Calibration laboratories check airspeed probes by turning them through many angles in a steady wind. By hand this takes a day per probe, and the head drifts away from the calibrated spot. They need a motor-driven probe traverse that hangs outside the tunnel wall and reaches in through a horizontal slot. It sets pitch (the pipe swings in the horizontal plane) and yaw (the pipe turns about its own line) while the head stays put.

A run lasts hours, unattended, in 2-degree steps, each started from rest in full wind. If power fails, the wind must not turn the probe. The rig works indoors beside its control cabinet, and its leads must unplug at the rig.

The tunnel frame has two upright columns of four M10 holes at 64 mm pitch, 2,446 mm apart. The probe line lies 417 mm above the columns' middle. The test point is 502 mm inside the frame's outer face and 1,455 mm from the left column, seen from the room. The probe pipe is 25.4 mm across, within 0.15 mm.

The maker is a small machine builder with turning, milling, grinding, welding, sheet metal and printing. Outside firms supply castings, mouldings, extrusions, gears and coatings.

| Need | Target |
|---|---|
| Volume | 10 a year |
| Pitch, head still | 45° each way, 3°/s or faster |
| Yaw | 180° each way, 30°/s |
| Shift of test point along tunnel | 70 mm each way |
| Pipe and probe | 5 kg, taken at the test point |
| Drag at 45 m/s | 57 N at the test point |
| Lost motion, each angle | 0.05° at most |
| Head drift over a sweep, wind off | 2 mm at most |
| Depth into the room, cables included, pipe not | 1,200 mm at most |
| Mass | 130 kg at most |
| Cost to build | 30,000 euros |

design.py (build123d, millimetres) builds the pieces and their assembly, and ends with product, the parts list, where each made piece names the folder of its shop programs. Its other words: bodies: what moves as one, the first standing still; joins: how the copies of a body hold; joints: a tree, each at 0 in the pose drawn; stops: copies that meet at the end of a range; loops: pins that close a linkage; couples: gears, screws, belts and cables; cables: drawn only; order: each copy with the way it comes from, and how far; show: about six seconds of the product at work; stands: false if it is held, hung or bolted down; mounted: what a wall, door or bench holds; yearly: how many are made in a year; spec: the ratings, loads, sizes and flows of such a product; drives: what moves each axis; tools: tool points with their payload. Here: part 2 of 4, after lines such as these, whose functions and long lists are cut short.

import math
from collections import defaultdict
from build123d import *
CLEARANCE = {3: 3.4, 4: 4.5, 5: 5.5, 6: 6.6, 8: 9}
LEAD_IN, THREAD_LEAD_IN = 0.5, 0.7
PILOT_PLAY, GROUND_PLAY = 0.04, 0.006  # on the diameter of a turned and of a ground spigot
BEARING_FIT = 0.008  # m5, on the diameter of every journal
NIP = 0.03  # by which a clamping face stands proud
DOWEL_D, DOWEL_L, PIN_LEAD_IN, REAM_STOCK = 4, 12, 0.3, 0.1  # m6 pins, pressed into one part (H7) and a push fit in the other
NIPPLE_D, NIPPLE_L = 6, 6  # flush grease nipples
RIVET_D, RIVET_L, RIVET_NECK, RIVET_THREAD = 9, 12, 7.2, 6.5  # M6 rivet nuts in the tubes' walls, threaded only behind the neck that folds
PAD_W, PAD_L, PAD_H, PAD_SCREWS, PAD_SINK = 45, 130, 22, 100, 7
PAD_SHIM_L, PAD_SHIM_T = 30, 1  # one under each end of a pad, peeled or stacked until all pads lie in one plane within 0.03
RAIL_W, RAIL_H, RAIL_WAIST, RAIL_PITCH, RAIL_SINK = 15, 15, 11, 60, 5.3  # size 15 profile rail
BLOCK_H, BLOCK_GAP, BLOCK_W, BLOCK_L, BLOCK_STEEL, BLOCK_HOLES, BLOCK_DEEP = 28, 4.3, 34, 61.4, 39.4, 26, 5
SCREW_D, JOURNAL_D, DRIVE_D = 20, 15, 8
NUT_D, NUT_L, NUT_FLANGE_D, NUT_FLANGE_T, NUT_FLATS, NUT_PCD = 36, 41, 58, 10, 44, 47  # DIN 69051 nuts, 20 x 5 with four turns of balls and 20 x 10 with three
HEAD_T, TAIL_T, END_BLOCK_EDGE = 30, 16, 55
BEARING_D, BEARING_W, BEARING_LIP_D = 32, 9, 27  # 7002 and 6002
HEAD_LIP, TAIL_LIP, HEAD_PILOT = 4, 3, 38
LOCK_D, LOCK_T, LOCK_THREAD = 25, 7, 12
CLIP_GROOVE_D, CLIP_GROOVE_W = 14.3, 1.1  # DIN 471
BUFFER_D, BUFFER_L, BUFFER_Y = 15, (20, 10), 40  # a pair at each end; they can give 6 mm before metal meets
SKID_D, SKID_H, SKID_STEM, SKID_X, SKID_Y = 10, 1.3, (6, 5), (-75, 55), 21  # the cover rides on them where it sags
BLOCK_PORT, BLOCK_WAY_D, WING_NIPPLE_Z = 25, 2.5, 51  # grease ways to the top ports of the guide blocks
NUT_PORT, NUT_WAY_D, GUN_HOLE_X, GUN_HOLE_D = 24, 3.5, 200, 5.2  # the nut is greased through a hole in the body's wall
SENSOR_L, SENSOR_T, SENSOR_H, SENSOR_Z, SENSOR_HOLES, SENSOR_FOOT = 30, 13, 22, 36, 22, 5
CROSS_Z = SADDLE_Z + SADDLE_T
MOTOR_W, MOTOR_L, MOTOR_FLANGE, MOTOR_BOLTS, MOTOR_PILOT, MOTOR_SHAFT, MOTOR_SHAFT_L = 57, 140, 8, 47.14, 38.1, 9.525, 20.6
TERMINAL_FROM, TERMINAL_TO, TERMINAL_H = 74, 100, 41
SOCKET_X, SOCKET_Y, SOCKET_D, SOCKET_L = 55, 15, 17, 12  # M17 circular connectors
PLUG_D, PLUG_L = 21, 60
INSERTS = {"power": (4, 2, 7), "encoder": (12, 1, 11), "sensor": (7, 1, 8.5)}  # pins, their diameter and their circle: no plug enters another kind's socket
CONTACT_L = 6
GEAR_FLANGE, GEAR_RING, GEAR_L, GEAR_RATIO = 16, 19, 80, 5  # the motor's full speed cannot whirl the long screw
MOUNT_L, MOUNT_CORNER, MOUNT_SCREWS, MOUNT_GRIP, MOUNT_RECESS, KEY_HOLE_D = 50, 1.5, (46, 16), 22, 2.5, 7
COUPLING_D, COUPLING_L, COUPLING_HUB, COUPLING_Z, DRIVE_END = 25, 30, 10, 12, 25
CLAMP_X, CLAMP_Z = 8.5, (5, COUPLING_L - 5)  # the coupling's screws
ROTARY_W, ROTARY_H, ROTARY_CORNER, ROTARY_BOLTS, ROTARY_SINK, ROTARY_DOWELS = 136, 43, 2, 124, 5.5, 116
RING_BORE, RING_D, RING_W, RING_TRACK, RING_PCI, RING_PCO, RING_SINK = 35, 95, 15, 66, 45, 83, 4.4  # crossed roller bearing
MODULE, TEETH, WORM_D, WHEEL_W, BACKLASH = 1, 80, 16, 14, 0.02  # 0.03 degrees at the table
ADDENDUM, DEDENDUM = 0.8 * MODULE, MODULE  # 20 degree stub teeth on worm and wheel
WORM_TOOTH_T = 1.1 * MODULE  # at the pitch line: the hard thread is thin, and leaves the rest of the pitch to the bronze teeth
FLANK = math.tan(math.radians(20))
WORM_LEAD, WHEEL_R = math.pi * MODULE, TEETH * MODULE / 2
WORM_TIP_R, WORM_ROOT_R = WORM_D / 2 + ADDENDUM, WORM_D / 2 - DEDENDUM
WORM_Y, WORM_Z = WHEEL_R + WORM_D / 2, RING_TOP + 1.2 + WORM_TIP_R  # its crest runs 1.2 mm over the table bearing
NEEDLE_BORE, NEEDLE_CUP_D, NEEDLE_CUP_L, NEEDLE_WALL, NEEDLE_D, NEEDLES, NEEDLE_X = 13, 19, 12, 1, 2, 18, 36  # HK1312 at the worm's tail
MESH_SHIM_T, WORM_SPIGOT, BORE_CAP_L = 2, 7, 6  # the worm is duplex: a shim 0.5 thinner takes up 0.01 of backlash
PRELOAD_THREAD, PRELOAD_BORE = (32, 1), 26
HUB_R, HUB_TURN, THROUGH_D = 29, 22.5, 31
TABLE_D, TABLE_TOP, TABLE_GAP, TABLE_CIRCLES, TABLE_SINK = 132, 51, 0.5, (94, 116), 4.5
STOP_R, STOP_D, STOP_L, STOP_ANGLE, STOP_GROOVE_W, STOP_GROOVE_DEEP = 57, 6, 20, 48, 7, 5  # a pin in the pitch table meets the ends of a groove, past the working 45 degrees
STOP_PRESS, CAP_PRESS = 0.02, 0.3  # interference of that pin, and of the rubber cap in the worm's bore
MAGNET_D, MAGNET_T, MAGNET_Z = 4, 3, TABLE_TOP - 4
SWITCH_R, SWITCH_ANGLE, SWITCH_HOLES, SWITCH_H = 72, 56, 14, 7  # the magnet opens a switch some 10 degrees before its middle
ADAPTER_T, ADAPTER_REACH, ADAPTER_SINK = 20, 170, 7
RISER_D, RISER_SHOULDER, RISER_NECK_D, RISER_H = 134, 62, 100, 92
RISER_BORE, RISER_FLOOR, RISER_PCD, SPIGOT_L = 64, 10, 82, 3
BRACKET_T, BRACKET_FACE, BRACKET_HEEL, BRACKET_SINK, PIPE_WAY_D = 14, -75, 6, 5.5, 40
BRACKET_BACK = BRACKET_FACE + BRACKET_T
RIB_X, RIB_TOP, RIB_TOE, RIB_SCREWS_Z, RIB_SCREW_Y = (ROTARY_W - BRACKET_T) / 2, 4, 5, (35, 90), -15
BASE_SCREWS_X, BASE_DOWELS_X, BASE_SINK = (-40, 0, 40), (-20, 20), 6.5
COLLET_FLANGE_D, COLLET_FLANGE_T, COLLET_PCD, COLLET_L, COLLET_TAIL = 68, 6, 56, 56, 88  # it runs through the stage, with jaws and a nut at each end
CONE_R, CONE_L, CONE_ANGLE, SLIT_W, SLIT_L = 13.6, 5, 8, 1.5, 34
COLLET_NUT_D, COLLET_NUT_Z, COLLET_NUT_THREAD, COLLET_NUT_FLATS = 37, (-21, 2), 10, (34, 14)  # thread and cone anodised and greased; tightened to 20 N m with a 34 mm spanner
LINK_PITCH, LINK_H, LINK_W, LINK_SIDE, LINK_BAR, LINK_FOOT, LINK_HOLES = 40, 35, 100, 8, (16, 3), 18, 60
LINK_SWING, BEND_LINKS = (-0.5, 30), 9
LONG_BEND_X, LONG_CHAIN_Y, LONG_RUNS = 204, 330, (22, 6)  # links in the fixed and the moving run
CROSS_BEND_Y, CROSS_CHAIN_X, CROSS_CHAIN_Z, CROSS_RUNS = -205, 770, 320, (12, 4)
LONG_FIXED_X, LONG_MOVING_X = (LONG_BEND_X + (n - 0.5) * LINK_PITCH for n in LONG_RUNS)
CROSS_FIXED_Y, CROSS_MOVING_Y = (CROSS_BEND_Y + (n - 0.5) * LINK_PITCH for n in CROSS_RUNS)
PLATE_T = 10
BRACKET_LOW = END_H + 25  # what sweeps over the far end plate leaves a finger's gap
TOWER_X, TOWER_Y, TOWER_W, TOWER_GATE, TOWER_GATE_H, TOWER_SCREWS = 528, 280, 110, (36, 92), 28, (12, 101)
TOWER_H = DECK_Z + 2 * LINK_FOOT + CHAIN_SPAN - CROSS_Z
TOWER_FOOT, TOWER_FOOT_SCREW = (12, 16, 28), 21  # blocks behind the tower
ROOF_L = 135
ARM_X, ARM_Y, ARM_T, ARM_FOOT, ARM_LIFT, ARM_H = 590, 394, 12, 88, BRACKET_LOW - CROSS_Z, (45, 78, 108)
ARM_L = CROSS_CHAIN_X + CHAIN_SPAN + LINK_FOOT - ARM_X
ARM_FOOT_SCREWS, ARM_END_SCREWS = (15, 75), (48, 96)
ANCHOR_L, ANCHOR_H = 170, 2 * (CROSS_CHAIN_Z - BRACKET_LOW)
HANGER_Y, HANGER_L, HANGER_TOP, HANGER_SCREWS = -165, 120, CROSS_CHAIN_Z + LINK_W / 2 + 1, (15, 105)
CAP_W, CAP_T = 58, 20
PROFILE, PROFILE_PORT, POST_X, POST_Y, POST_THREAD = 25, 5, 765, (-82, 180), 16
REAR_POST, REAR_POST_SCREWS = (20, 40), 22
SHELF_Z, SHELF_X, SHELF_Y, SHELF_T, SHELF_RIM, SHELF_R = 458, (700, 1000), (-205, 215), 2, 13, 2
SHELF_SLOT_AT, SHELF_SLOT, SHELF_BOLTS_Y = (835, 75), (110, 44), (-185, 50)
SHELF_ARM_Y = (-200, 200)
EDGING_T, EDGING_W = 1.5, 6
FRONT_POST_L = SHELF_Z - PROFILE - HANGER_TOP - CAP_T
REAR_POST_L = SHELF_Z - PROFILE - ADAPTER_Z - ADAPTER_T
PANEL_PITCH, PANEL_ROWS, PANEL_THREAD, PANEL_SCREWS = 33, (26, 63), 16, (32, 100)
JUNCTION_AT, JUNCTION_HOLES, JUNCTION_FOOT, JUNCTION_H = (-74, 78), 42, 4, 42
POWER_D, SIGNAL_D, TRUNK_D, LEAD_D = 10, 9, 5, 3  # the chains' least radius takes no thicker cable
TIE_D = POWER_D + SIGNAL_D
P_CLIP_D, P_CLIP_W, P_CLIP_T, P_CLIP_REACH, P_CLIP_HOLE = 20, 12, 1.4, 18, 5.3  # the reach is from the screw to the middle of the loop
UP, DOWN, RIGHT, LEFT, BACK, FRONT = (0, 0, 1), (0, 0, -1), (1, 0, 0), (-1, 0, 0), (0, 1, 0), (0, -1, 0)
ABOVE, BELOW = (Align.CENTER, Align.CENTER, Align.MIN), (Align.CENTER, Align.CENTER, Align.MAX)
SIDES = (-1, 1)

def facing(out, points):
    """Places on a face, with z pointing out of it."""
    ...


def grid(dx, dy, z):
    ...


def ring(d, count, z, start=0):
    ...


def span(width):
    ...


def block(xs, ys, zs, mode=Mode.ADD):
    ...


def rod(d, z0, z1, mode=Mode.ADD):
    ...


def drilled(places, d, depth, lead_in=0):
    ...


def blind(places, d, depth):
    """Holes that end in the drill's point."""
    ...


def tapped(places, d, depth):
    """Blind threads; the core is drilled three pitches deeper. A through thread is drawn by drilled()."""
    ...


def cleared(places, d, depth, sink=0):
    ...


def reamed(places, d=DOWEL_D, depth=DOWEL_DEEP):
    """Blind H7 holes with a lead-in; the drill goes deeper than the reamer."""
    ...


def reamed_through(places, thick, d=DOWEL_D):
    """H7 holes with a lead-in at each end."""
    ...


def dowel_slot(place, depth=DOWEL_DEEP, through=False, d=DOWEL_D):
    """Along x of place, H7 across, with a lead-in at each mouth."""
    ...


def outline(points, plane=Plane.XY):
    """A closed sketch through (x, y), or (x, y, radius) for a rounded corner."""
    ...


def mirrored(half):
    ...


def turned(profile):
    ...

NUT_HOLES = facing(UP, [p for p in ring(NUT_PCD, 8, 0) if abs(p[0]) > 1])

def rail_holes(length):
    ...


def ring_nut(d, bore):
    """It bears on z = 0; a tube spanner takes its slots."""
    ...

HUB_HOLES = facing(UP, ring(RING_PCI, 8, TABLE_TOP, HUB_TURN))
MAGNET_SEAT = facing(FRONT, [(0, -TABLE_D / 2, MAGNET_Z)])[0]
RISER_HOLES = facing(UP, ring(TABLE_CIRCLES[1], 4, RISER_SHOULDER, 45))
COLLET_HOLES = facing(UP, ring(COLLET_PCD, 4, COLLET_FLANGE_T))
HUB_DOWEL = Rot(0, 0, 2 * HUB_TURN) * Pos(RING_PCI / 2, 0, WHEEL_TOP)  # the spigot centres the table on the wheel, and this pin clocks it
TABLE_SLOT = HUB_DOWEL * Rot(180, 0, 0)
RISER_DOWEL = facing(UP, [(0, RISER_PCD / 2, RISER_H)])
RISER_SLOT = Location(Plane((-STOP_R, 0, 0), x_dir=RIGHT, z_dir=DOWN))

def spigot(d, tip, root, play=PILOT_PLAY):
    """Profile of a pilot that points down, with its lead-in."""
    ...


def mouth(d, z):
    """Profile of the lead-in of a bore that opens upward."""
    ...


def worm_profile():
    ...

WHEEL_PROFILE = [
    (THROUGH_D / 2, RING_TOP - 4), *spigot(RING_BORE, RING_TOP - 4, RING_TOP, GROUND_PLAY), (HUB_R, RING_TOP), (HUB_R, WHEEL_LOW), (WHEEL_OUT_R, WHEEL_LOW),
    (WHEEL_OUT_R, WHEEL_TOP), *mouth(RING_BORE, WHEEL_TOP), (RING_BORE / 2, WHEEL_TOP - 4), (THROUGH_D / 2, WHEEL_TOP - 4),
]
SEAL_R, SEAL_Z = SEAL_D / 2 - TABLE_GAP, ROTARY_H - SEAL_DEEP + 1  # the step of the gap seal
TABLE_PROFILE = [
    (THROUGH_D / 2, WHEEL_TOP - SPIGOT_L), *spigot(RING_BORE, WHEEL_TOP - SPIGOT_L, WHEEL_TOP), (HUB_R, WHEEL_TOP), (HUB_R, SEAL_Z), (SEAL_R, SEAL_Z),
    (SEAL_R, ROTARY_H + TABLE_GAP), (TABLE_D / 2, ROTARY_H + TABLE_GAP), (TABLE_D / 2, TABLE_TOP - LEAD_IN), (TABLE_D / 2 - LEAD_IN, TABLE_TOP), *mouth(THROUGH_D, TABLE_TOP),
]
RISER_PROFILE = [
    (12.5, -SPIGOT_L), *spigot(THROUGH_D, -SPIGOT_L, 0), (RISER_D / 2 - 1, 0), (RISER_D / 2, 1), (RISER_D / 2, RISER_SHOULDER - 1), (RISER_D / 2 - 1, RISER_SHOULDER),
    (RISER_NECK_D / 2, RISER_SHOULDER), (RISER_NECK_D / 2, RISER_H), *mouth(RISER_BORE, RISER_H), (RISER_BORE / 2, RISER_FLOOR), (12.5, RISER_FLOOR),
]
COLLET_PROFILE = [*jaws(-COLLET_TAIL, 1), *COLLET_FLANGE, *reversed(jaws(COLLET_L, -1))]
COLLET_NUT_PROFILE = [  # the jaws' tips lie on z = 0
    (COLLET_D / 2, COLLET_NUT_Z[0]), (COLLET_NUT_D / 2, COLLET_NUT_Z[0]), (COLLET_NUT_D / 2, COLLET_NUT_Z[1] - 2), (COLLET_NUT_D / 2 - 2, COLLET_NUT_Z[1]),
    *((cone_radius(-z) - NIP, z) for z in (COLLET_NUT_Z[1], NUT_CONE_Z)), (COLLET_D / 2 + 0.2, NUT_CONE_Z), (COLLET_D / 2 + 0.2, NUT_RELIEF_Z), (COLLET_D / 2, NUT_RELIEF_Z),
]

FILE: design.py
def make_worm():
    """z runs from the mesh toward the motor."""
    # The leads of its two flanks differ by 2%, and are drawn alike
    root, crest = ((r, (WORM_LEAD - WORM_TOOTH_T) / 2 + (r - WORM_D / 2) * FLANK) for r in (WORM_ROOT_R, WORM_TIP_R + 0.2))
    gap = outline([(root[0], -root[1]), (crest[0], -crest[1]), crest, root], Plane.XZ)
    one_turn = sweep(gap, Helix(WORM_LEAD, WORM_LEAD, WORM_D / 2), is_frenet=True)
    with BuildPart() as worm:
        turned(worm_profile())
        for k in range(-5, 5):
            with Locations((0, 0, k * WORM_LEAD)):
                add(one_turn, mode=Mode.SUBTRACT)
    return worm.part


def flank_point(side, height, radius, root):
    """How far the worm's flank sweeps into the wheel at that radius, in the plane so high over the worm's axis."""
    reach, turns = math.sqrt(radius**2 - root**2), []
    for x in (reach * k / 50 for k in range(-50, 51)):
        depth = WORM_Y - math.sqrt(radius**2 - x**2)
        half = (WORM_TOOTH_T + BACKLASH) / 2 - (math.hypot(height, depth) - WORM_D / 2) * FLANK
        along = side * half - WORM_LEAD * math.atan2(height, depth) / math.tau
        turns.append(math.asin(x / radius) + (along - x) / WHEEL_R)
    turn = max(turns) if side > 0 else min(turns)
    return Vector(radius * math.sin(turn), radius * math.cos(turn), WORM_Z + height)


def tooth_gap():
    """The gap on +y that a hob of the worm's shape leaves, with a round floor; the worm bears on its flanks in lines."""
    sections = []
    for k in range(-3, 4):
        height = k / 3 * (WHEEL_W / 2 + 0.2)
        root = WORM_Y - math.sqrt((WORM_D / 2 + DEDENDUM) ** 2 - height**2)
        left, right = ([flank_point(s, height, root + rise * MODULE, root) for rise in (0.15, 0.9, 2.5)] for s in SIDES)
        floor = (flank_point(-1, height, root, root) + flank_point(1, height, root, root)) / 2
        sections.append(Wire([Edge.make_three_point_arc(*left), Edge.make_line(left[2], right[2]), Edge.make_three_point_arc(*reversed(right)), Edge.make_three_point_arc(right[0], floor, left[0])]))
    return Solid.make_loft(sections)


def make_worm_wheel():
    gap = tooth_gap()
    with BuildPart() as wheel:
        turned(WHEEL_PROFILE)
        with Locations((0, 0, WORM_Z)):
            Torus(WORM_Y, WORM_D / 2 - ADDENDUM, mode=Mode.SUBTRACT)  # the throat
        cleared(HUB_HOLES, 4, TABLE_TOP)
        reamed([HUB_DOWEL])
        with PolarLocations(0, TEETH, 180 / TEETH):
            add(gap, mode=Mode.SUBTRACT)
    return wheel.part


def make_table():
    with BuildPart() as table:
        turned(TABLE_PROFILE)
        cleared(HUB_HOLES, 4, TABLE_TOP, TABLE_SINK)
        drilled(facing(UP, [p for d in TABLE_CIRCLES for p in ring(d, 4, TABLE_TOP, 45)]), 6, TABLE_TOP - SEAL_Z)
        tapped(facing(UP, ring(COLLET_PCD, 4, TABLE_TOP)), 4, 6)
        blind([MAGNET_SEAT], MAGNET_D + 0.1, MAGNET_T)
        dowel_slot(TABLE_SLOT)
        drilled(facing(UP, [(0, -STOP_R, TABLE_TOP)]), STOP_D - STOP_PRESS, TABLE_TOP - SEAL_Z, PIN_LEAD_IN)  # undersize dowel reamer
    return table.part


def make_preload_plug():
    return ring_nut(PRELOAD_THREAD[0], PRELOAD_BORE)


def make_riser():
    with BuildPart() as riser:
        turned(RISER_PROFILE)
        cleared(RISER_HOLES, 6, RISER_SHOULDER, RISER_SHOULDER - RISER_FLOOR)
        tapped(facing(UP, ring(RISER_PCD, 4, RISER_H, 45)), 6, 15)
        dowel_slot(RISER_SLOT, STOP_L / 2, d=STOP_D)  # the stop pin clocks it
        reamed(RISER_DOWEL)
    return riser.part


BASE_HOLES = facing(UP, ring(RISER_PCD, 4, BRACKET_T, 45))
RIB_FEET = facing(DOWN, [(s * RIB_X, RIB_SCREW_Y, 0) for s in SIDES])
UPRIGHT_HOLES = facing(FRONT, [(x, BRACKET_FACE, BRACKET_T / 2) for x in BASE_SCREWS_X] + [(s * RIB_X, BRACKET_FACE, z) for s in SIDES for z in RIB_SCREWS_Z])
BASE_DOWELS = facing(FRONT, [(x, BRACKET_BACK, BRACKET_T / 2) for x in BASE_DOWELS_X])
BASE_SLOT = Location(Plane((0, RISER_PCD / 2, 0), x_dir=BACK, z_dir=DOWN))
UPRIGHT_SLOT = Location(Plane(BASE_DOWELS[1].position, x_dir=RIGHT, z_dir=BACK))
YAW_SEAT = Location(Plane((0, BRACKET_FACE, ROTARY_W / 2), x_dir=RIGHT, z_dir=FRONT))


def make_bracket_base():
    with BuildPart() as base:
        with BuildSketch() as plan:
            with Locations((0, BRACKET_BACK)):
                Rectangle(ROTARY_W, BRACKET_HEEL - BRACKET_BACK, align=(Align.CENTER, Align.MIN))
            Circle(RISER_NECK_D / 2)
            fillet([v for v in plan.vertices() if abs(v.X) < RISER_NECK_D / 2], 9)
        extrude(amount=BRACKET_T)
        rod(RISER_BORE - PILOT_PLAY, -SPIGOT_L, 0)
        cleared(BASE_HOLES, 6, BRACKET_T, BASE_SINK)
        cleared(RIB_FEET, 5, BRACKET_T, BRACKET_SINK)
        reamed(BASE_DOWELS)
        dowel_slot(BASE_SLOT)
        tapped(facing(FRONT, [(x, BRACKET_BACK, BRACKET_T / 2) for x in BASE_SCREWS_X]), 5, 13)
    return base.part


def make_bracket_upright():
    with BuildPart() as upright:
        block(span(ROTARY_W), (BRACKET_FACE, BRACKET_BACK), (0, ROTARY_W))
        drilled([YAW_SEAT], PIPE_WAY_D, BRACKET_T)
        drilled([YAW_SEAT * p for p in facing(UP, grid(ROTARY_BOLTS, ROTARY_BOLTS, 0))], 5, BRACKET_T)
        cleared(UPRIGHT_HOLES, 5, BRACKET_T, BRACKET_SINK)
        reamed_through([YAW_SEAT * p for p in facing(UP, ring(ROTARY_DOWELS, 2, 0))] + [BASE_DOWELS[0] * Pos(0, 0, BRACKET_T)], BRACKET_T)
        dowel_slot(UPRIGHT_SLOT)
    return upright.part


def make_bracket_rib():
    edge = [(BRACKET_BACK, BRACKET_T), (BRACKET_HEEL, BRACKET_T), (BRACKET_HEEL, BRACKET_T + RIB_TOE), (BRACKET_BACK + RIB_TOP, ROTARY_W), (BRACKET_BACK, ROTARY_W)]
    with BuildPart() as rib:
        extrude(outline(edge, Plane.YZ), amount=BRACKET_T / 2, both=True)
        tapped(facing(FRONT, [(0, BRACKET_BACK, z) for z in RIB_SCREWS_Z]) + facing(DOWN, [(0, RIB_SCREW_Y, BRACKET_T)]), 5, 13)
    return rib.part


def make_collet():
    with BuildPart() as collet:
        turned(COLLET_PROFILE)
        cleared(COLLET_HOLES, 4, COLLET_FLANGE_T)
        for slit in ((COLLET_L - SLIT_L, COLLET_L), (-COLLET_TAIL, SLIT_L - COLLET_TAIL)):
            block(span(COLLET_FLANGE_D), span(SLIT_W), slit, Mode.SUBTRACT)
            block(span(SLIT_W), span(COLLET_FLANGE_D), slit, Mode.SUBTRACT)
    return collet.part


def make_collet_nut():
    with BuildPart() as nut:
        turned(COLLET_NUT_PROFILE)
        with BuildSketch(Plane.XY.offset(COLLET_NUT_Z[1])):
            Circle(COLLET_NUT_D)
            RegularPolygon(COLLET_NUT_FLATS[0] / 2, 6, major_radius=False, mode=Mode.SUBTRACT)
        extrude(amount=-COLLET_NUT_FLATS[1], mode=Mode.SUBTRACT)
    return nut.part


# ---------------------------------------------------------------- chain brackets and shelf

TOWER_HOLES = facing(LEFT, [(0, y, TOWER_FOOT_SCREW) for y in TOWER_SCREWS])
ROOF_HOLES = facing(UP, [(PLATE_T / 2, y, PLATE_T) for y in TOWER_SCREWS])
ANCHOR_HOLES = facing(RIGHT, [(PLATE_T, 0, z + CROSS_Z - CROSS_CHAIN_Z) for z in ARM_END_SCREWS])
HANGER_X = CROSS_CHAIN_X - LINK_FOOT - PLATE_T
CAP_HOLES = facing(UP, [(PLATE_T / 2, y, CAP_T) for y in HANGER_SCREWS])
REAR_POST_Y = tuple(POST_Y[1] + y for y in span(REAR_POST_SCREWS))
SHELF_HOLES_Y = (POST_Y[0], *REAR_POST_Y, *SHELF_BOLTS_Y)
CAP_POST = facing(DOWN, [(POST_X - HANGER_X, POST_Y[0] - HANGER_Y, 0)])


def make_chain_tower():
    a, b = TOWER_GATE  # the cables of the rotary stages pass through its foot
    edge = [(0, 0), (a, 0), (a, TOWER_GATE_H, 9), (b, TOWER_GATE_H, 9), (b, 0), (TOWER_W, 0), (TOWER_W, TOWER_H), (0, TOWER_H)]
    with BuildPart() as tower:
        extrude(outline(edge, Plane.YZ), amount=PLATE_T, dir=RIGHT)
        tapped(facing(UP, [(PLATE_T / 2, y, TOWER_H) for y in TOWER_SCREWS]), 5, 14)
        cleared(TOWER_HOLES, 5, PLATE_T)
    return tower.part


def make_tower_foot():
    with BuildPart() as foot:
        Box(*TOWER_FOOT, align=ABOVE)
        tapped(facing(DOWN, [(0, 0, 0)]), 5, 13)
        drilled(facing(LEFT, [(-TOWER_FOOT[0] / 2, 0, TOWER_FOOT_SCREW)]), 5, TOWER_FOOT[0])
    return foot.part


def make_chain_roof():
    with BuildPart() as roof:
        block((PLATE_T - ROOF_L, PLATE_T), (0, TOWER_W), (0, PLATE_T))
        cleared(ROOF_HOLES, 5, PLATE_T)
        drilled(facing(UP, [(LONG_MOVING_X - TOWER_X, LONG_CHAIN_Y - TOWER_Y + y, PLATE_T) for y in span(LINK_HOLES)]), 6, PLATE_T)
    return roof.part


def make_chain_arm():
    """Flat on z = 0, y upward; it steps up from the saddle to pass over the end plate."""
    edge = [(0, 0), (ARM_FOOT, 0), (ARM_FOOT, ARM_LIFT, 6), (ARM_L, ARM_LIFT), (ARM_L, ARM_H[2]), (ARM_L - 30, ARM_H[2]), (ARM_FOOT, ARM_H[1]), (0, ARM_H[0], 6)]
    with BuildPart() as arm:
        extrude(outline(edge), amount=ARM_T, dir=UP)
        tapped(facing(FRONT, [(x, 0, ARM_T / 2) for x in ARM_FOOT_SCREWS]) + facing(RIGHT, [(ARM_L, y, ARM_T / 2) for y in ARM_END_SCREWS]), 5, 14)
    return arm.part


def make_chain_anchor():
    with BuildPart() as anchor:
        block((0, PLATE_T), (ARM_T / 2 - ANCHOR_L, ARM_T / 2), span(ANCHOR_H))
        cleared(ANCHOR_HOLES, 5, PLATE_T)
        drilled(facing(RIGHT, [(PLATE_T, CROSS_FIXED_Y - ARM_Y, z) for z in span(LINK_HOLES)]), 6, PLATE_T)
    return anchor.part


def make_chain_hanger():
    with BuildPart() as hanger:
        block((0, PLATE_T), (0, HANGER_L), (BRACKET_LOW - HANGER_TOP, 0))
        tapped(facing(UP, [(PLATE_T / 2, y, 0) for y in HANGER_SCREWS]), 5, 12)
        drilled(facing(RIGHT, [(PLATE_T, CROSS_MOVING_Y - HANGER_Y, z + CROSS_CHAIN_Z - HANGER_TOP) for z in span(LINK_HOLES)]), 6, PLATE_T)
    return hanger.part


def make_hanger_cap():
    with BuildPart() as cap:
        block((0, CAP_W), (0, HANGER_L), (0, CAP_T))
        cleared(CAP_HOLES, 5, CAP_T)
        cleared(CAP_POST, 6, CAP_T, ADAPTER_SINK)
    return cap.part


def profile_section():
    """25 mm square profile with a T-slot for M6 in each side."""
    h, lip = PROFILE / 2, 3.4
    side = [(h, -h), (h, -lip), (h - 2, -lip), (h - 2, -6.5), (h - 4, -6.5), (5, -lip), (5, lip), (h - 4, 6.5), (h - 2, 6.5), (h - 2, lip), (h, lip)]
    return [(x * c - y * s, x * s + y * c) for c, s in ((1, 0), (0, 1), (-1, 0), (0, -1)) for x, y in side]


def make_front_post():
    with BuildPart() as post:
        extrude(outline(profile_section()), amount=FRONT_POST_L, dir=UP)
        rod(PROFILE_PORT, 0, FRONT_POST_L, Mode.SUBTRACT)
        drilled(facing(DOWN, [(0, 0, 0)]) + facing(UP, [(0, 0, FRONT_POST_L)]), 6, POST_THREAD)
    return post.part


def make_rear_post():
    """It carries the whole shelf; two screws at each end keep it from turning."""
    with BuildPart() as post:
        Box(*REAR_POST, REAR_POST_L, align=ABOVE)
        for out, z in ((DOWN, 0), (UP, REAR_POST_L)):
            tapped(facing(out, [(0, y, z) for y in span(REAR_POST_SCREWS)]), 6, POST_THREAD)
    return post.part


def make_shelf_arm():
    length = SHELF_ARM_Y[1] - SHELF_ARM_Y[0]
    with BuildPart() as arm:
        extrude(outline(profile_section(), Plane.XZ.offset(-SHELF_ARM_Y[0])), amount=length, dir=BACK)
        drilled(facing(BACK, [(0, SHELF_ARM_Y[1], 0)]), PROFILE_PORT, length)
        cleared(facing(UP, [(0, y, PROFILE / 2) for y in SHELF_HOLES_Y]), 6, PROFILE)
    return arm.part

def make_shelf():
    """Its origin lies over the arm."""
    (a, b), t = (x - POST_X for x in SHELF_X), SHELF_T
    section = [(a, 0, SHELF_R + t), (b, 0, SHELF_R + t), (b, SHELF_RIM), (b - t, SHELF_RIM), (b - t, t, SHELF_R), (a + t, t, SHELF_R), (a + t, SHELF_RIM), (a, SHELF_RIM)]
    with BuildPart() as shelf:
        extrude(outline(section, Plane.XZ.offset(-SHELF_Y[0])), amount=SHELF_Y[1] - SHELF_Y[0], dir=BACK)
        cleared(facing(UP, [(0, y, t) for y in SHELF_HOLES_Y]), 6, t)
        with BuildSketch():
            with Locations((SHELF_SLOT_AT[0] - POST_X, SHELF_SLOT_AT[1])):
                SlotOverall(*SHELF_SLOT, rotation=90)
        extrude(amount=t, mode=Mode.SUBTRACT)
    return shelf.part


# ---------------------------------------------------------------- bought parts

CAP_HEADS = {3: (5.5, 2.5), 4: (7, 3), 5: (8.5, 4), 6: (10, 5)}  # ISO 4762: diameter, key
BUTTON_HEADS = {4: (7.6, 2.2, 2.5), 5: (9.5, 2.75, 3), 6: (10.5, 3.3, 4)}  # ISO 7380: diameter, height, key
STANDARDS = {"Cap screw": "ISO4762", "Button screw": "ISO7380", "Countersunk screw": "ISO10642", "Hexagon bolt": "ISO4017", "Set screw": "ISO4026"}


def hexagon(across, z):
    with BuildSketch(Plane.XY.offset(z)) as sketch:
        RegularPolygon(across / 2, 6, major_radius=False)
    return sketch.sketch


def shank(d, length):
    return [(0, -length), (0.38 * d, -length), (d / 2, 0.12 * d - length)]


def make_cap_screw(d, length):
    head, key = CAP_HEADS[d]
    with BuildPart() as screw:
        turned([*shank(d, length), (d / 2, 0), (head / 2, 0), (head / 2, 0.9 * d), (0.45 * head, d), (0, d)])
        extrude(hexagon(key, d), amount=-0.55 * d, mode=Mode.SUBTRACT)
    return screw.part


def make_button_screw(d, length):
    head, high, key = BUTTON_HEADS[d]
    with BuildPart() as screw:
        turned([*shank(d, length), (d / 2, 0), (head / 2, 0), (head / 2, 0.15 * high), (0.45 * head, 0.4 * high), (0.35 * head, 0.75 * high), (0.23 * head, high), (0, high)])
        extrude(hexagon(key, high), amount=-0.6 * high, mode=Mode.SUBTRACT)
    return screw.part


def make_countersunk_screw(d, length):
    with BuildPart() as screw:
        turned([*shank(d, length), (d / 2, -0.62 * d), (1.12 * d, 0), (0, 0)])
        extrude(hexagon(4, 0), amount=-2.2, mode=Mode.SUBTRACT)
    return screw.part


def make_hexagon_bolt(d, length):
    with BuildPart() as bolt:
        turned([*shank(d, length), (d / 2, 0), (0, 0)])
        extrude(hexagon(13, 0), amount=5.3)
    return bolt.part


def make_set_screw(d, length):
    with BuildPart() as screw:
        turned([*shank(d, length), (d / 2, 0), (0, 0)])
        extrude(hexagon(d / 2, 0), amount=-d / 2, mode=Mode.SUBTRACT)
    return screw.part


def make_nut():
    with BuildPart() as nut:
        extrude(hexagon(10, 0), amount=5.2)
        turned([(0, 5.2), (4.7, 5.2), (4, 7), (0, 7)])
        Hole(3)
    return nut.part


def make_rivet_nut():
    with BuildPart() as nut:
        turned([(3, 0), *mouth(RIVET_D, 0), (RIVET_D / 2, -RIVET_L), (3, -RIVET_L)])
        rod(RIVET_NECK, RIVET_THREAD - RIVET_L, 0, Mode.SUBTRACT)
    return nut.part


def rail_section(play):
    w, n, h = RAIL_W / 2 + play, RAIL_WAIST / 2 + play, RAIL_H
    return outline(mirrored([(w, -play), (w, 0.45 * h), (n, 0.58 * h), (n, 0.68 * h), (w, 0.8 * h), (w, 0.95 * h + play), (w - 0.05 * h, h + play)]), Plane.YZ)


def make_rail(length):
    with BuildPart() as rail:
        extrude(rail_section(0), amount=length, dir=RIGHT)
        holes = facing(UP, [(x, 0, RAIL_H) for x in rail_holes(length)])
        drilled(holes, 4.5, RAIL_H)
        drilled(holes, 7.5, RAIL_SINK)
    return rail.part


def make_guide_block():
    with BuildPart() as guide:
        block(span(BLOCK_STEEL), span(BLOCK_W), (BLOCK_GAP, BLOCK_H))
        block(span(BLOCK_L), span(BLOCK_W - 1), (BLOCK_GAP, BLOCK_H - 1.2))  # end caps and wipers
        with Locations(*[(s * BLOCK_PORT, 0, BLOCK_H) for s in SIDES]):  # top grease ports with their O-rings; the one in use is pierced
            Cylinder(3.5, 1.2, align=BELOW)
            Cylinder(1.5, 1.2, align=BELOW, mode=Mode.SUBTRACT)
        extrude(rail_section(0.15), amount=BLOCK_L, both=True, mode=Mode.SUBTRACT)
        drilled(facing(UP, grid(BLOCK_HOLES, BLOCK_HOLES, BLOCK_H)), 4, BLOCK_DEEP)
    return guide.part


LOCK_SEAT = -HEAD_LIP - 2 * BEARING_W


def make_ball_screw(length):
    """z is the stage's x."""
    r, j, e, groove = SCREW_D / 2, (JOURNAL_D + BEARING_FIT) / 2, DRIVE_D / 2, length + TAIL_LIP + BEARING_W
    tip, end = -HEAD_T - DRIVE_END, length + TAIL_T - 1
    with BuildPart() as screw:
        turned([
            (0, tip), (e - LEAD_IN, tip), (e, tip + LEAD_IN), (e, LOCK_SEAT - LOCK_THREAD),
            (JOURNAL_D / 2, LOCK_SEAT - LOCK_THREAD), (JOURNAL_D / 2, LOCK_SEAT + 1), (j, LOCK_SEAT + 2), (j, -HEAD_LIP), (r, -HEAD_LIP),
            (r, length + TAIL_LIP), (j, length + TAIL_LIP), (j, groove), (CLIP_GROOVE_D / 2, groove), (CLIP_GROOVE_D / 2, groove + CLIP_GROOVE_W),
            (j, groove + CLIP_GROOVE_W), (j, end - LEAD_IN), (j - LEAD_IN, end), (0, end),
        ])
    return screw.part


def make_ball_nut():
    with BuildPart() as nut:
        rod(NUT_FLANGE_D, 0, NUT_FLANGE_T)
        Box(NUT_FLANGE_D, NUT_FLATS, NUT_FLANGE_T, align=ABOVE, mode=Mode.INTERSECT)
        turned([(0, -NUT_L), *spigot(NUT_D, -NUT_L, 0), (0, 0)])
        Hole(SCREW_D / 2)
        cleared([Pos(0, 0, NUT_FLANGE_T) * p for p in NUT_HOLES], 6, NUT_FLANGE_T)
        drilled(facing(RIGHT, [(NUT_D / 2, 0, -NUT_PORT)]), NUT_WAY_D, NUT_D / 2)  # grease port
    return nut.part


def make_bearing_ring(bore, outside, width, inner):
    """The row of balls is drawn as a ridge on the inner ring."""
    r = bore / 2 + 0.16 * (outside - bore) + (0 if inner else 0.05)
    seat, c = (bore / 2, 0.3) if inner else (outside / 2, -0.3)
    track = [(r, 0), (r, 0.4 * width), (r + 0.1 * width, width / 2), (r, 0.6 * width), (r, width)]
    with BuildPart() as part:
        turned([*track, (seat + c, width), (seat, width - abs(c)), (seat, abs(c)), (seat + c, 0)])
    return part.part


def make_table_bearing_outer():
    p, h, c = RING_TRACK / 2 + 0.25, 4.2, RING_W / 2
    with BuildPart() as part:
        turned([(p, 0), (RING_D / 2 - 0.75, 0), (RING_D / 2, 0.75), (RING_D / 2, RING_W), (p, RING_W), (p, c + h), (p + h, c), (p, c - h)])
        cleared(facing(UP, ring(RING_PCO, 8, RING_W)), 4, RING_W, RING_SINK)
    return part.part


def make_table_bearing_inner():
    p, h, c = RING_TRACK / 2, 4.2, RING_W / 2
    with BuildPart() as part:
        turned([(RING_BORE / 2, 0), (p - 0.25, 0), (p - 0.25, c - h), (p, c - h), (p + h, c), (p, c + h), (p - 0.25, c + h), (p - 0.25, RING_W), *mouth(RING_BORE, RING_W)])
        drilled(facing(UP, ring(RING_PCI, 8, RING_W, HUB_TURN)), 4, RING_W)
    return part.part


def make_needle_cup():
    with BuildPart() as cup:
        Cylinder(NEEDLE_CUP_D / 2, NEEDLE_CUP_L)
        fillet(cup.edges().filter_by(GeomType.CIRCLE), 0.8 * NEEDLE_WALL)
        Cylinder(NEEDLE_CUP_D / 2 - NEEDLE_WALL, NEEDLE_CUP_L - 2 * NEEDLE_WALL, mode=Mode.SUBTRACT)
        Cylinder(NEEDLE_BORE / 2 + 0.2 * NEEDLE_D, NEEDLE_CUP_L, mode=Mode.SUBTRACT)
    return cup.part


def make_needle_cage():
    middle, room = (NEEDLE_BORE + NEEDLE_D) / 2, NEEDLE_CUP_L - 2 * NEEDLE_WALL
    with BuildPart() as cage:
        Cylinder(middle + 0.25 * NEEDLE_D, room - 0.2)
        Cylinder(middle - 0.2 * NEEDLE_D, room, mode=Mode.SUBTRACT)
        with PolarLocations(middle, NEEDLES):
            Cylinder(NEEDLE_D / 2 - 0.01, room - 0.4 * NEEDLE_D - 0.6)
    return cage.part


def make_bore_cap():
    with BuildPart() as cap:
        turned([(NEEDLE_CUP_D / 2 - 2, 0), *spigot(NEEDLE_CUP_D, 0, BORE_CAP_L, -CAP_PRESS), (0, BORE_CAP_L), (0, BORE_CAP_L - 1.5), (NEEDLE_CUP_D / 2 - 2, BORE_CAP_L - 1.5)])
    return cap.part


def make_dowel(d, length):
    r = d / 2
    with BuildPart() as pin:
        turned([(0, 0), (0.8 * r, 0), (r, 0.2 * r), (r, length - 0.2 * r), (0.8 * r, length), (0, length)])
    return pin.part


def make_grease_nipple():
    with BuildPart() as nipple:
        turned([(0.75, -NIPPLE_L), *spigot(NIPPLE_D, -NIPPLE_L, 0, -NIP), (2.25, 0), (0.75, -1)])
    return nipple.part


def make_cover_skid():
    with BuildPart() as skid:
        turned([(0, -SKID_STEM[1]), *spigot(SKID_STEM[0], -SKID_STEM[1], 0, -2 * NIP), (SKID_D / 2, 0), (SKID_D / 2, 0.4), (SKID_D / 4, SKID_H), (0, SKID_H)])
    return skid.part


def make_pad_shim():
    with BuildPart() as shim:
        with BuildSketch():
            Rectangle(PAD_W, PAD_SHIM_L)
            SlotCenterPoint((PAD_W / 2, 0), (0, 0), CLEARANCE[6], mode=Mode.SUBTRACT)
        extrude(amount=PAD_SHIM_T)
    return shim.part


def make_lock_nut(bore, d, thick):
    with BuildPart() as nut:
        turned([(bore / 2, 0), (0.4 * d, 0), (d / 2, 0.3 * thick), (d / 2, thick), (bore / 2, thick)])
        with PolarLocations(d / 2, 4):
            Box(3, 4, 2 * thick, mode=Mode.SUBTRACT)
    return nut.part


def make_circlip():
    inner, lug, gap = CLIP_GROOVE_D / 2, 3.6, 3.3
    with BuildPart() as clip:
        with BuildSketch():
            with Locations((0, 0.44)):
                Circle(inner + 1.76)
            Rectangle(gap + 6.8, inner + lug, align=(Align.CENTER, Align.MAX))
            Circle(inner + lug, mode=Mode.INTERSECT)
            Circle(inner, mode=Mode.SUBTRACT)
            Rectangle(gap, inner + 2 * lug, align=(Align.CENTER, Align.MAX), mode=Mode.SUBTRACT)
            with Locations((-3.35, -8.4), (3.35, -8.4)):
                Circle(0.85, mode=Mode.SUBTRACT)
        extrude(amount=1)
    return clip.part


def make_buffer(length):
    with BuildPart() as buffer:
        rod(BUFFER_D, 0, length)
        rod(4, -10, 0)
    return buffer.part


def make_coupling():
    with BuildPart() as coupling:
        rod(COUPLING_D - 6, 0, COUPLING_L)
        for z0, z1 in ((0, COUPLING_HUB), (11.5, 13), (14.25, 15.75), (17, 18.5), (COUPLING_L - COUPLING_HUB, COUPLING_L)):  # hubs and bellows
            rod(COUPLING_D, z0, z1)
        rod(DRIVE_D, 0, COUPLING_L, Mode.SUBTRACT)
        rod(MOTOR_SHAFT, COUPLING_HUB + 1, COUPLING_L, Mode.SUBTRACT)
        for z in CLAMP_Z:  # each hub has a slit and a clamp screw
            block((0, COUPLING_D), span(1), (z - 5, z + 5), Mode.SUBTRACT)
            drilled(facing(BACK, [(CLAMP_X, COUPLING_D / 2, z)]), 5.5, 7)
    return coupling.part


def motor_frame(z0, z1, corner=3):
    h = MOTOR_W / 2
    extrude(outline(mirrored([(h - corner, -h), (h, corner - h), (h, h - corner), (h - corner, h)]), Plane.XY.offset(z0)), amount=z1 - z0, dir=UP)


MOTOR_HOLES = facing(DOWN, grid(MOTOR_BOLTS, MOTOR_BOLTS, -MOTOR_FLANGE))
MOTOR_SOCKETS = facing(DOWN, [(SOCKET_X, -s * SOCKET_Y, -TERMINAL_TO) for s in SIDES])
MOTOR_KINDS = "power", "encoder"


def contact_holes(face, kind):
    count, d, circle = INSERTS[kind]
    drilled([face * Pos(p) for p in ring(circle, count, 0)], d + 0.1, CONTACT_L)


def make_motor(brake=0):
    """Its face lies on z = 0 and its shaft points up. A brake lies under a longer rear cover."""
    length = MOTOR_L + brake
    with BuildPart() as motor:
        motor_frame(-length, -MOTOR_FLANGE)
        for z in (-TERMINAL_TO - 4, -TERMINAL_FROM + 3):  # joints of the encoder cover and the rear shield
            block(span(MOTOR_W), span(MOTOR_W), (z, z + 1), Mode.SUBTRACT)
            block(span(MOTOR_W - 2), span(MOTOR_W - 2), (z, z + 1))
        with Locations(*MOTOR_HOLES):  # room for the screws and their driver
            Box(10, 10, length, align=ABOVE, mode=Mode.SUBTRACT)
        motor_frame(-MOTOR_FLANGE, 0)
        cleared(MOTOR_HOLES, 5, MOTOR_FLANGE)
        rod(MOTOR_PILOT - PILOT_PLAY, 0, 1.6)
        block((MOTOR_W / 2, MOTOR_W / 2 + TERMINAL_H), span(MOTOR_W), (-TERMINAL_TO, -TERMINAL_FROM))
        chamfer(motor.faces().sort_by(Axis.X)[-1].edges(), 2)
        with Locations(*MOTOR_SOCKETS):
            Cylinder(SOCKET_D / 2, SOCKET_L, align=ABOVE)
        for socket, kind in zip(MOTOR_SOCKETS, MOTOR_KINDS):
            contact_holes(socket * Pos(0, 0, SOCKET_L), kind)
        rod(MOTOR_SHAFT + 0.1, -125, 2, Mode.SUBTRACT)
        rod(27, -70.1, -15.9, Mode.SUBTRACT)
    return motor.part


def make_rotor():
    with BuildPart() as rotor:
        rod(MOTOR_SHAFT, -124, MOTOR_SHAFT_L)
        rod(26, -70, -16)
    return rotor.part


def gearhead_case(z0, z1):
    """The gearhead's output face lies on z = 0; the motor's screws pass right through it."""
    motor_frame(z0, z1, 2)
    cleared(facing(UP, grid(MOTOR_BOLTS, MOTOR_BOLTS, 0)), 5, GEAR_L)


GEAR_RING_Z = (GEAR_FLANGE - GEAR_L, GEAR_FLANGE + GEAR_RING - GEAR_L)
GEAR_RING_D = 44
SUN_D = GEAR_RING_D / (GEAR_RATIO - 1)
SUN_CLAMP_Z, SUN_CLAMP_SINK = GEAR_FLANGE / 2 - GEAR_L, 25
SUN_CLAMP = facing(FRONT, [(8.5, -MOTOR_W / 2, SUN_CLAMP_Z)])[0]


def make_gearhead_flange():
    with BuildPart() as case:
        gearhead_case(-GEAR_L, GEAR_RING_Z[0])
        rod(MOTOR_PILOT, -GEAR_L, MOUNT_RECESS - GEAR_L, Mode.SUBTRACT)
        Hole(9.05)
        rod(29, -GEAR_L, SUN_CLAMP_Z + 4.1, Mode.SUBTRACT)
        drilled([SUN_CLAMP], 7, MOTOR_W / 2)  # for the key of the clamp screw
    return case.part


def make_gearhead_ring():
    with BuildPart() as case:
        gearhead_case(*GEAR_RING_Z)
        Hole(GEAR_RING_D / 2)
    return case.part


def make_gearhead_body():
    with BuildPart() as case:
        gearhead_case(GEAR_RING_Z[1], 0)
        rod(MOTOR_PILOT - PILOT_PLAY, 0, 1.6)
        Hole(MOTOR_SHAFT / 2 + 0.05)
        rod(20.1, GEAR_RING_Z[1], -4.9, Mode.SUBTRACT)
    return case.part


def make_gearhead_sun():
    with BuildPart() as sun:
        rod(26, SUN_CLAMP_Z - 4, SUN_CLAMP_Z + 4)
        rod(18, SUN_CLAMP_Z, GEAR_RING_Z[0] + 0.1)
        rod(22, GEAR_RING_Z[0] + 0.1, GEAR_RING_Z[0] + 8)
        rod(SUN_D, GEAR_RING_Z[0] + 8, GEAR_RING_Z[0] + 16)
        rod(MOTOR_SHAFT, -GEAR_L, 22 - GEAR_L, Mode.SUBTRACT)
        block((0, MOTOR_W), span(1), (-GEAR_L, GEAR_RING_Z[0] + 6), Mode.SUBTRACT)
        drilled([SUN_CLAMP], 3, MOTOR_W)
        cleared([SUN_CLAMP], 3, MOTOR_W / 2)
        drilled([SUN_CLAMP], 6, SUN_CLAMP_SINK)
    return sun.part


def make_gearhead_carrier():
    with BuildPart() as carrier:
        rod(43, GEAR_RING_Z[0] + 1, GEAR_RING_Z[1] - 0.1)
        rod(22.2, GEAR_RING_Z[0], GEAR_RING_Z[0] + 8.1, Mode.SUBTRACT)
        rod(SUN_D + 0.2, GEAR_RING_Z[0], GEAR_RING_Z[0] + 16.1, Mode.SUBTRACT)
        rod(20, GEAR_RING_Z[1] - 0.1, -5)
        rod(MOTOR_SHAFT, -5, MOTOR_SHAFT_L)
    return carrier.part


def make_plug(kind):
    r, (count, d, circle) = PLUG_D / 2, INSERTS[kind]
    with BuildPart() as plug:
        turned([
            (SOCKET_D / 2, 0), (r, 0), (r, 17), (r - 1.5, 17), (r - 1.5, 20), (r - 0.5, 20), (r - 0.5, PLUG_L - 14), (r - 2, PLUG_L - 13),
            (r - 2, PLUG_L - 1), (r - 3, PLUG_L), (0, PLUG_L), (0, SOCKET_L + 1), (SOCKET_D / 2, SOCKET_L + 1),
        ])
        extrude(hexagon(19, PLUG_L - 11), amount=8)  # the gland nut
        with Locations(*ring(circle, count, SOCKET_L + 1)):
            Cylinder(d / 2, CONTACT_L, align=BELOW)
    return plug.part


def make_panel_socket(kind):
    with BuildPart() as socket:
        extrude(hexagon(20, 0), amount=3)
        rod(PANEL_THREAD, -16, 0)
        rod(SOCKET_D, 3, 3 + SOCKET_L)
        rod(12, -16, -8, Mode.SUBTRACT)
        contact_holes(Pos(0, 0, 3 + SOCKET_L), kind)
    return socket.part


def make_slot_sensor():
    with BuildPart() as sensor:
        block(span(SENSOR_L), (-SENSOR_FOOT, SENSOR_FOOT), (0, 6))
        block(span(15), (-SENSOR_FOOT, SENSOR_H - SENSOR_FOOT), (0, SENSOR_T))
        block(span(15), (8, SENSOR_H), (SENSOR_T / 2 - 2.5, SENSOR_T / 2 + 2.5), Mode.SUBTRACT)
        cleared(facing(UP, [(x, 0, 6) for x in span(SENSOR_HOLES)]), 3, 6)
    return sensor.part


def make_pitch_switch():
    with BuildPart() as switch:
        Box(SWITCH_HOLES + 8, 8, SWITCH_H, align=ABOVE)
        cleared(facing(UP, [(x, 0, SWITCH_H) for x in span(SWITCH_HOLES)]), 3, SWITCH_H)
    return switch.part


def make_magnet():
    with BuildPart() as magnet:
        rod(MAGNET_D, 0, MAGNET_T)
    return magnet.part


def make_terminal_block():
    with BuildPart() as part:
        Box(16, JUNCTION_HOLES + 8, JUNCTION_FOOT, align=ABOVE)
        Box(16, JUNCTION_HOLES - 9, JUNCTION_H, align=ABOVE)
        cleared(facing(UP, [(0, y, JUNCTION_FOOT) for y in span(JUNCTION_HOLES)]), 3, JUNCTION_FOOT)
        drilled(facing(LEFT, [(-8, 5 * k - 12.5, z) for k in range(6) for z in (20, 34)]), 3.5, 4)
    return part.part


def make_cable_tie():
    with BuildPart() as tie:
        Cylinder(TIE_D / 2 + 1.2, 3.6)
        block((TIE_D / 2, TIE_D / 2 + 4.6), span(6.4), span(6.2))
        Hole(TIE_D / 2)
    return tie.part


def make_cable_clip():
    """On its screw hole, with the loop toward -x."""
    # The two legs that the screw holds closed are drawn as one
    r = P_CLIP_D / 2 + P_CLIP_T
    with BuildPart() as clip:
        with BuildSketch(Plane.XZ):
            Rectangle(P_CLIP_REACH, 2 * P_CLIP_T, align=(Align.MAX, Align.MIN))
            with Locations((-P_CLIP_REACH, r)):
                Circle(r)
                Circle(P_CLIP_D / 2, mode=Mode.SUBTRACT)
        extrude(amount=P_CLIP_W / 2, both=True)
        rod(P_CLIP_W, 0, 2 * P_CLIP_T)
        rod(P_CLIP_HOLE, 0, 2 * P_CLIP_T, Mode.SUBTRACT)
    return clip.part


def make_grommet():
    """A U-section strip, laid round the edge of the shelf's slot."""
    layers = ((EDGING_W, -EDGING_T, EDGING_T), (0, 0, SHELF_T), (EDGING_W, SHELF_T, EDGING_T))
    with BuildPart() as grommet:
        for out, z, thick in layers:
            with BuildSketch(Plane.XY.offset(z)):
                SlotOverall(*(v + 2 * out for v in SHELF_SLOT), rotation=90)
                SlotOverall(*(v - 2 * EDGING_T for v in SHELF_SLOT), rotation=90, mode=Mode.SUBTRACT)
            extrude(amount=thick)
    return grommet.part


def make_lead_connector():
    with BuildPart() as connector:
        turned([(LEAD_D / 2, -18), (3, -18), (5, -12), (5, -1), (4, 0), (5, 1), (5, 12), (3, 18), (LEAD_D / 2, 18)])
    return connector.part


LINK_SCREWS = facing(BACK, [(LINK_PITCH / 2, LINK_BAR[1] - LINK_H / 2, z) for z in span(LINK_HOLES)])


def chain_link(end):
    """Eyes on the origin, pins a pitch along x; the chain bends toward +y. Lugs on the eyes stop the swing both ways."""
    r, w, mid, web, lug = LINK_H / 2, LINK_W / 2, LINK_PITCH / 2, 2, 10
    bar = (mid - LINK_BAR[0] / 2, mid + LINK_BAR[0] / 2)
    with BuildPart() as link:
        with BuildSketch(Plane.XY.offset(w)):
            Circle(r)
            Rectangle(mid, LINK_H, align=(Align.MIN, Align.CENTER))
            Rectangle(r, lug, align=(Align.MAX, Align.MAX))
            Rectangle(r, lug, align=(Align.MAX, Align.MIN), rotation=-LINK_SWING[1])
            Circle(5.1, mode=Mode.SUBTRACT)
        extrude(amount=0.2 - LINK_SIDE / 2)
        with BuildSketch(Plane.XY.offset(w - LINK_SIDE)):
            with Locations((LINK_PITCH, 0)):
                Circle(r)
                Rectangle(mid, LINK_H, align=(Align.MAX, Align.CENTER))
        extrude(amount=LINK_SIDE / 2)
        block((mid - web, mid + web), span(LINK_H), (w - LINK_SIDE, w))
        with Locations((LINK_PITCH, 0, 0)):
            rod(10, w - LINK_SIDE, w - 0.5)
        mirror(about=Plane.XY)
        block(bar, (-LINK_FOOT if end else -r, LINK_BAR[1] - r), span(LINK_W - 2 * LINK_SIDE))
        if end:
            cleared(LINK_SCREWS, 6, LINK_BAR[1] + 1)
        else:
            block(bar, (r - LINK_BAR[1], r), span(LINK_W - 2 * LINK_SIDE))
    return link.part


def make_chain_link():
    return chain_link(False)


def make_chain_end():
    return chain_link(True)


# ---------------------------------------------------------------- places, bodies, joints and order of assembly

PLACES, BODIES = defaultdict(list), defaultdict(list)
ORDER, JOINS, JOINTS, COUPLES, STOPS, DRIVES, LOOPS = [], [], [], [], [], [], []


def point(frame, p=(0, 0, 0)):
    return [round(v, 4) for v in (frame * Pos(*p)).position]


def heading(frame, way=UP):
    return [round(v, 8) for v in (frame * Pos(*way)).position - frame.position]


def copy(piece, body, place):
    PLACES[piece].append(place)
    BODIES[body].append(name := f"{piece}-{len(PLACES[piece])}")
    return name


def put(names, frame, way=UP, travel=120):
    ORDER.append({"put": names, "from": heading(frame, way), "travel": travel})


def fit(piece, body, place, way=UP, travel=120):
    """Adds a copy, and the step that brings it in from way, in its own coordinates."""
    name = copy(piece, body, place)
    put([name], place, way, travel)
    return name


def fasten(screw, body, frame, holes, sink=0):
    seats = [frame * hole * Pos(0, 0, -sink) for hole in holes]
    put([copy(screw, body, seat) for seat in seats], seats[0], UP, int(screw.split("x")[-1]) + max(sink, 0) + 40)


def press(piece, body, host, frame, seats, sink=0):
    places = [frame * seat * Pos(0, 0, -sink) for seat in seats]
    names = [copy(piece, body, place) for place in places]
    put(names, places[0], UP, 40)
    JOINS.extend([name, host, "press"] for name in names)
    return names


def dowel(body, host, frame, seats):
    """Pins that stand half out of the last copy of host."""
    press("Dowel", body, f"{host}-{len(PLACES[host])}", frame, seats, DOWEL_L / 2)


def group(name, first, frame, way=UP, travel=150):
    """The steps from first on are done on the bench, and come in as one."""
    ORDER[first:] = [{"group": name, "steps": ORDER[first:]}]
    put([f"@{name}"], frame, way, travel)


def hinge(name, on, frame, **more):
    JOINTS.append({"name": name, "type": "hinge", "on": on, "moves": name, "at": point(frame), "axis": heading(frame), **more})


def fit_bearing(kind, place, fixed, turning, shaft):
    """Tight on its shaft, a push fit in its housing."""
    rings = [copy(f"{kind} outer", fixed, place), copy(f"{kind} inner", turning, place)]
    put(rings, place, UP, 70)
    JOINS.append([rings[1], shaft, "press"])


PLUGS = {"power": "Plug", "encoder": "Encoder plug", "sensor": "Sensor plug"}
SOCKETS = {"power": "Panel socket", "encoder": "Encoder socket", "sensor": "Sensor socket"}


def fit_drive(seat, length, coupling_z, fixed, turning, shaft, box_side, geared=False, brake=False):
    """Coupling, motor and plugs, on a coupling housing of that length. Gives the motor's two parts and the tails of its plugs, power first."""
    coupling = fit("Coupling", turning, seat * Pos(0, 0, coupling_z))
    face = seat * Location(Plane((0, 0, length), x_dir=(box_side, 0, 0), z_dir=DOWN))
    if geared:
        carrier, sun = copy("Gearhead carrier", turning, face), copy("Gearhead sun", "long rotor", face)
        put([*(copy(f"Gearhead {part}", fixed, face) for part in ("body", "ring", "flange")), carrier, sun], face, DOWN)
        hinge("long rotor", fixed, face)
        COUPLES.append({"follows": "long rotor", "drive": turning, "ratio": GEAR_RATIO, "between": [sun, carrier], "unit": True})
        face = face * Pos(0, 0, -GEAR_L)
    stator, rotor = ("Brake motor", "Brake rotor") if brake else ("Motor", "Rotor")
    motor = [copy(stator, fixed, face), copy(rotor, "long rotor" if geared else turning, face)]
    put(motor, face, DOWN)
    fasten("Cap screw M5x100" if geared else "Cap screw M5x20", fixed, face, MOTOR_HOLES)
    if geared:
        fasten("Cap screw M3x12", "long rotor", face * Pos(0, 0, GEAR_L), [SUN_CLAMP], SUN_CLAMP_SINK)
    JOINS.append([coupling, shaft, "clamp"])
    JOINS.extend([[coupling, carrier, "clamp"], [sun, motor[1], "clamp"]] if geared else [[coupling, motor[1], "clamp"]])
    sockets = [face * s for s in MOTOR_SOCKETS]
    put([copy(PLUGS[kind], fixed, s) for s, kind in zip(sockets, MOTOR_KINDS)], sockets[0], UP, 60)
    return motor, [s * Pos(0, 0, PLUG_L) for s in sockets]
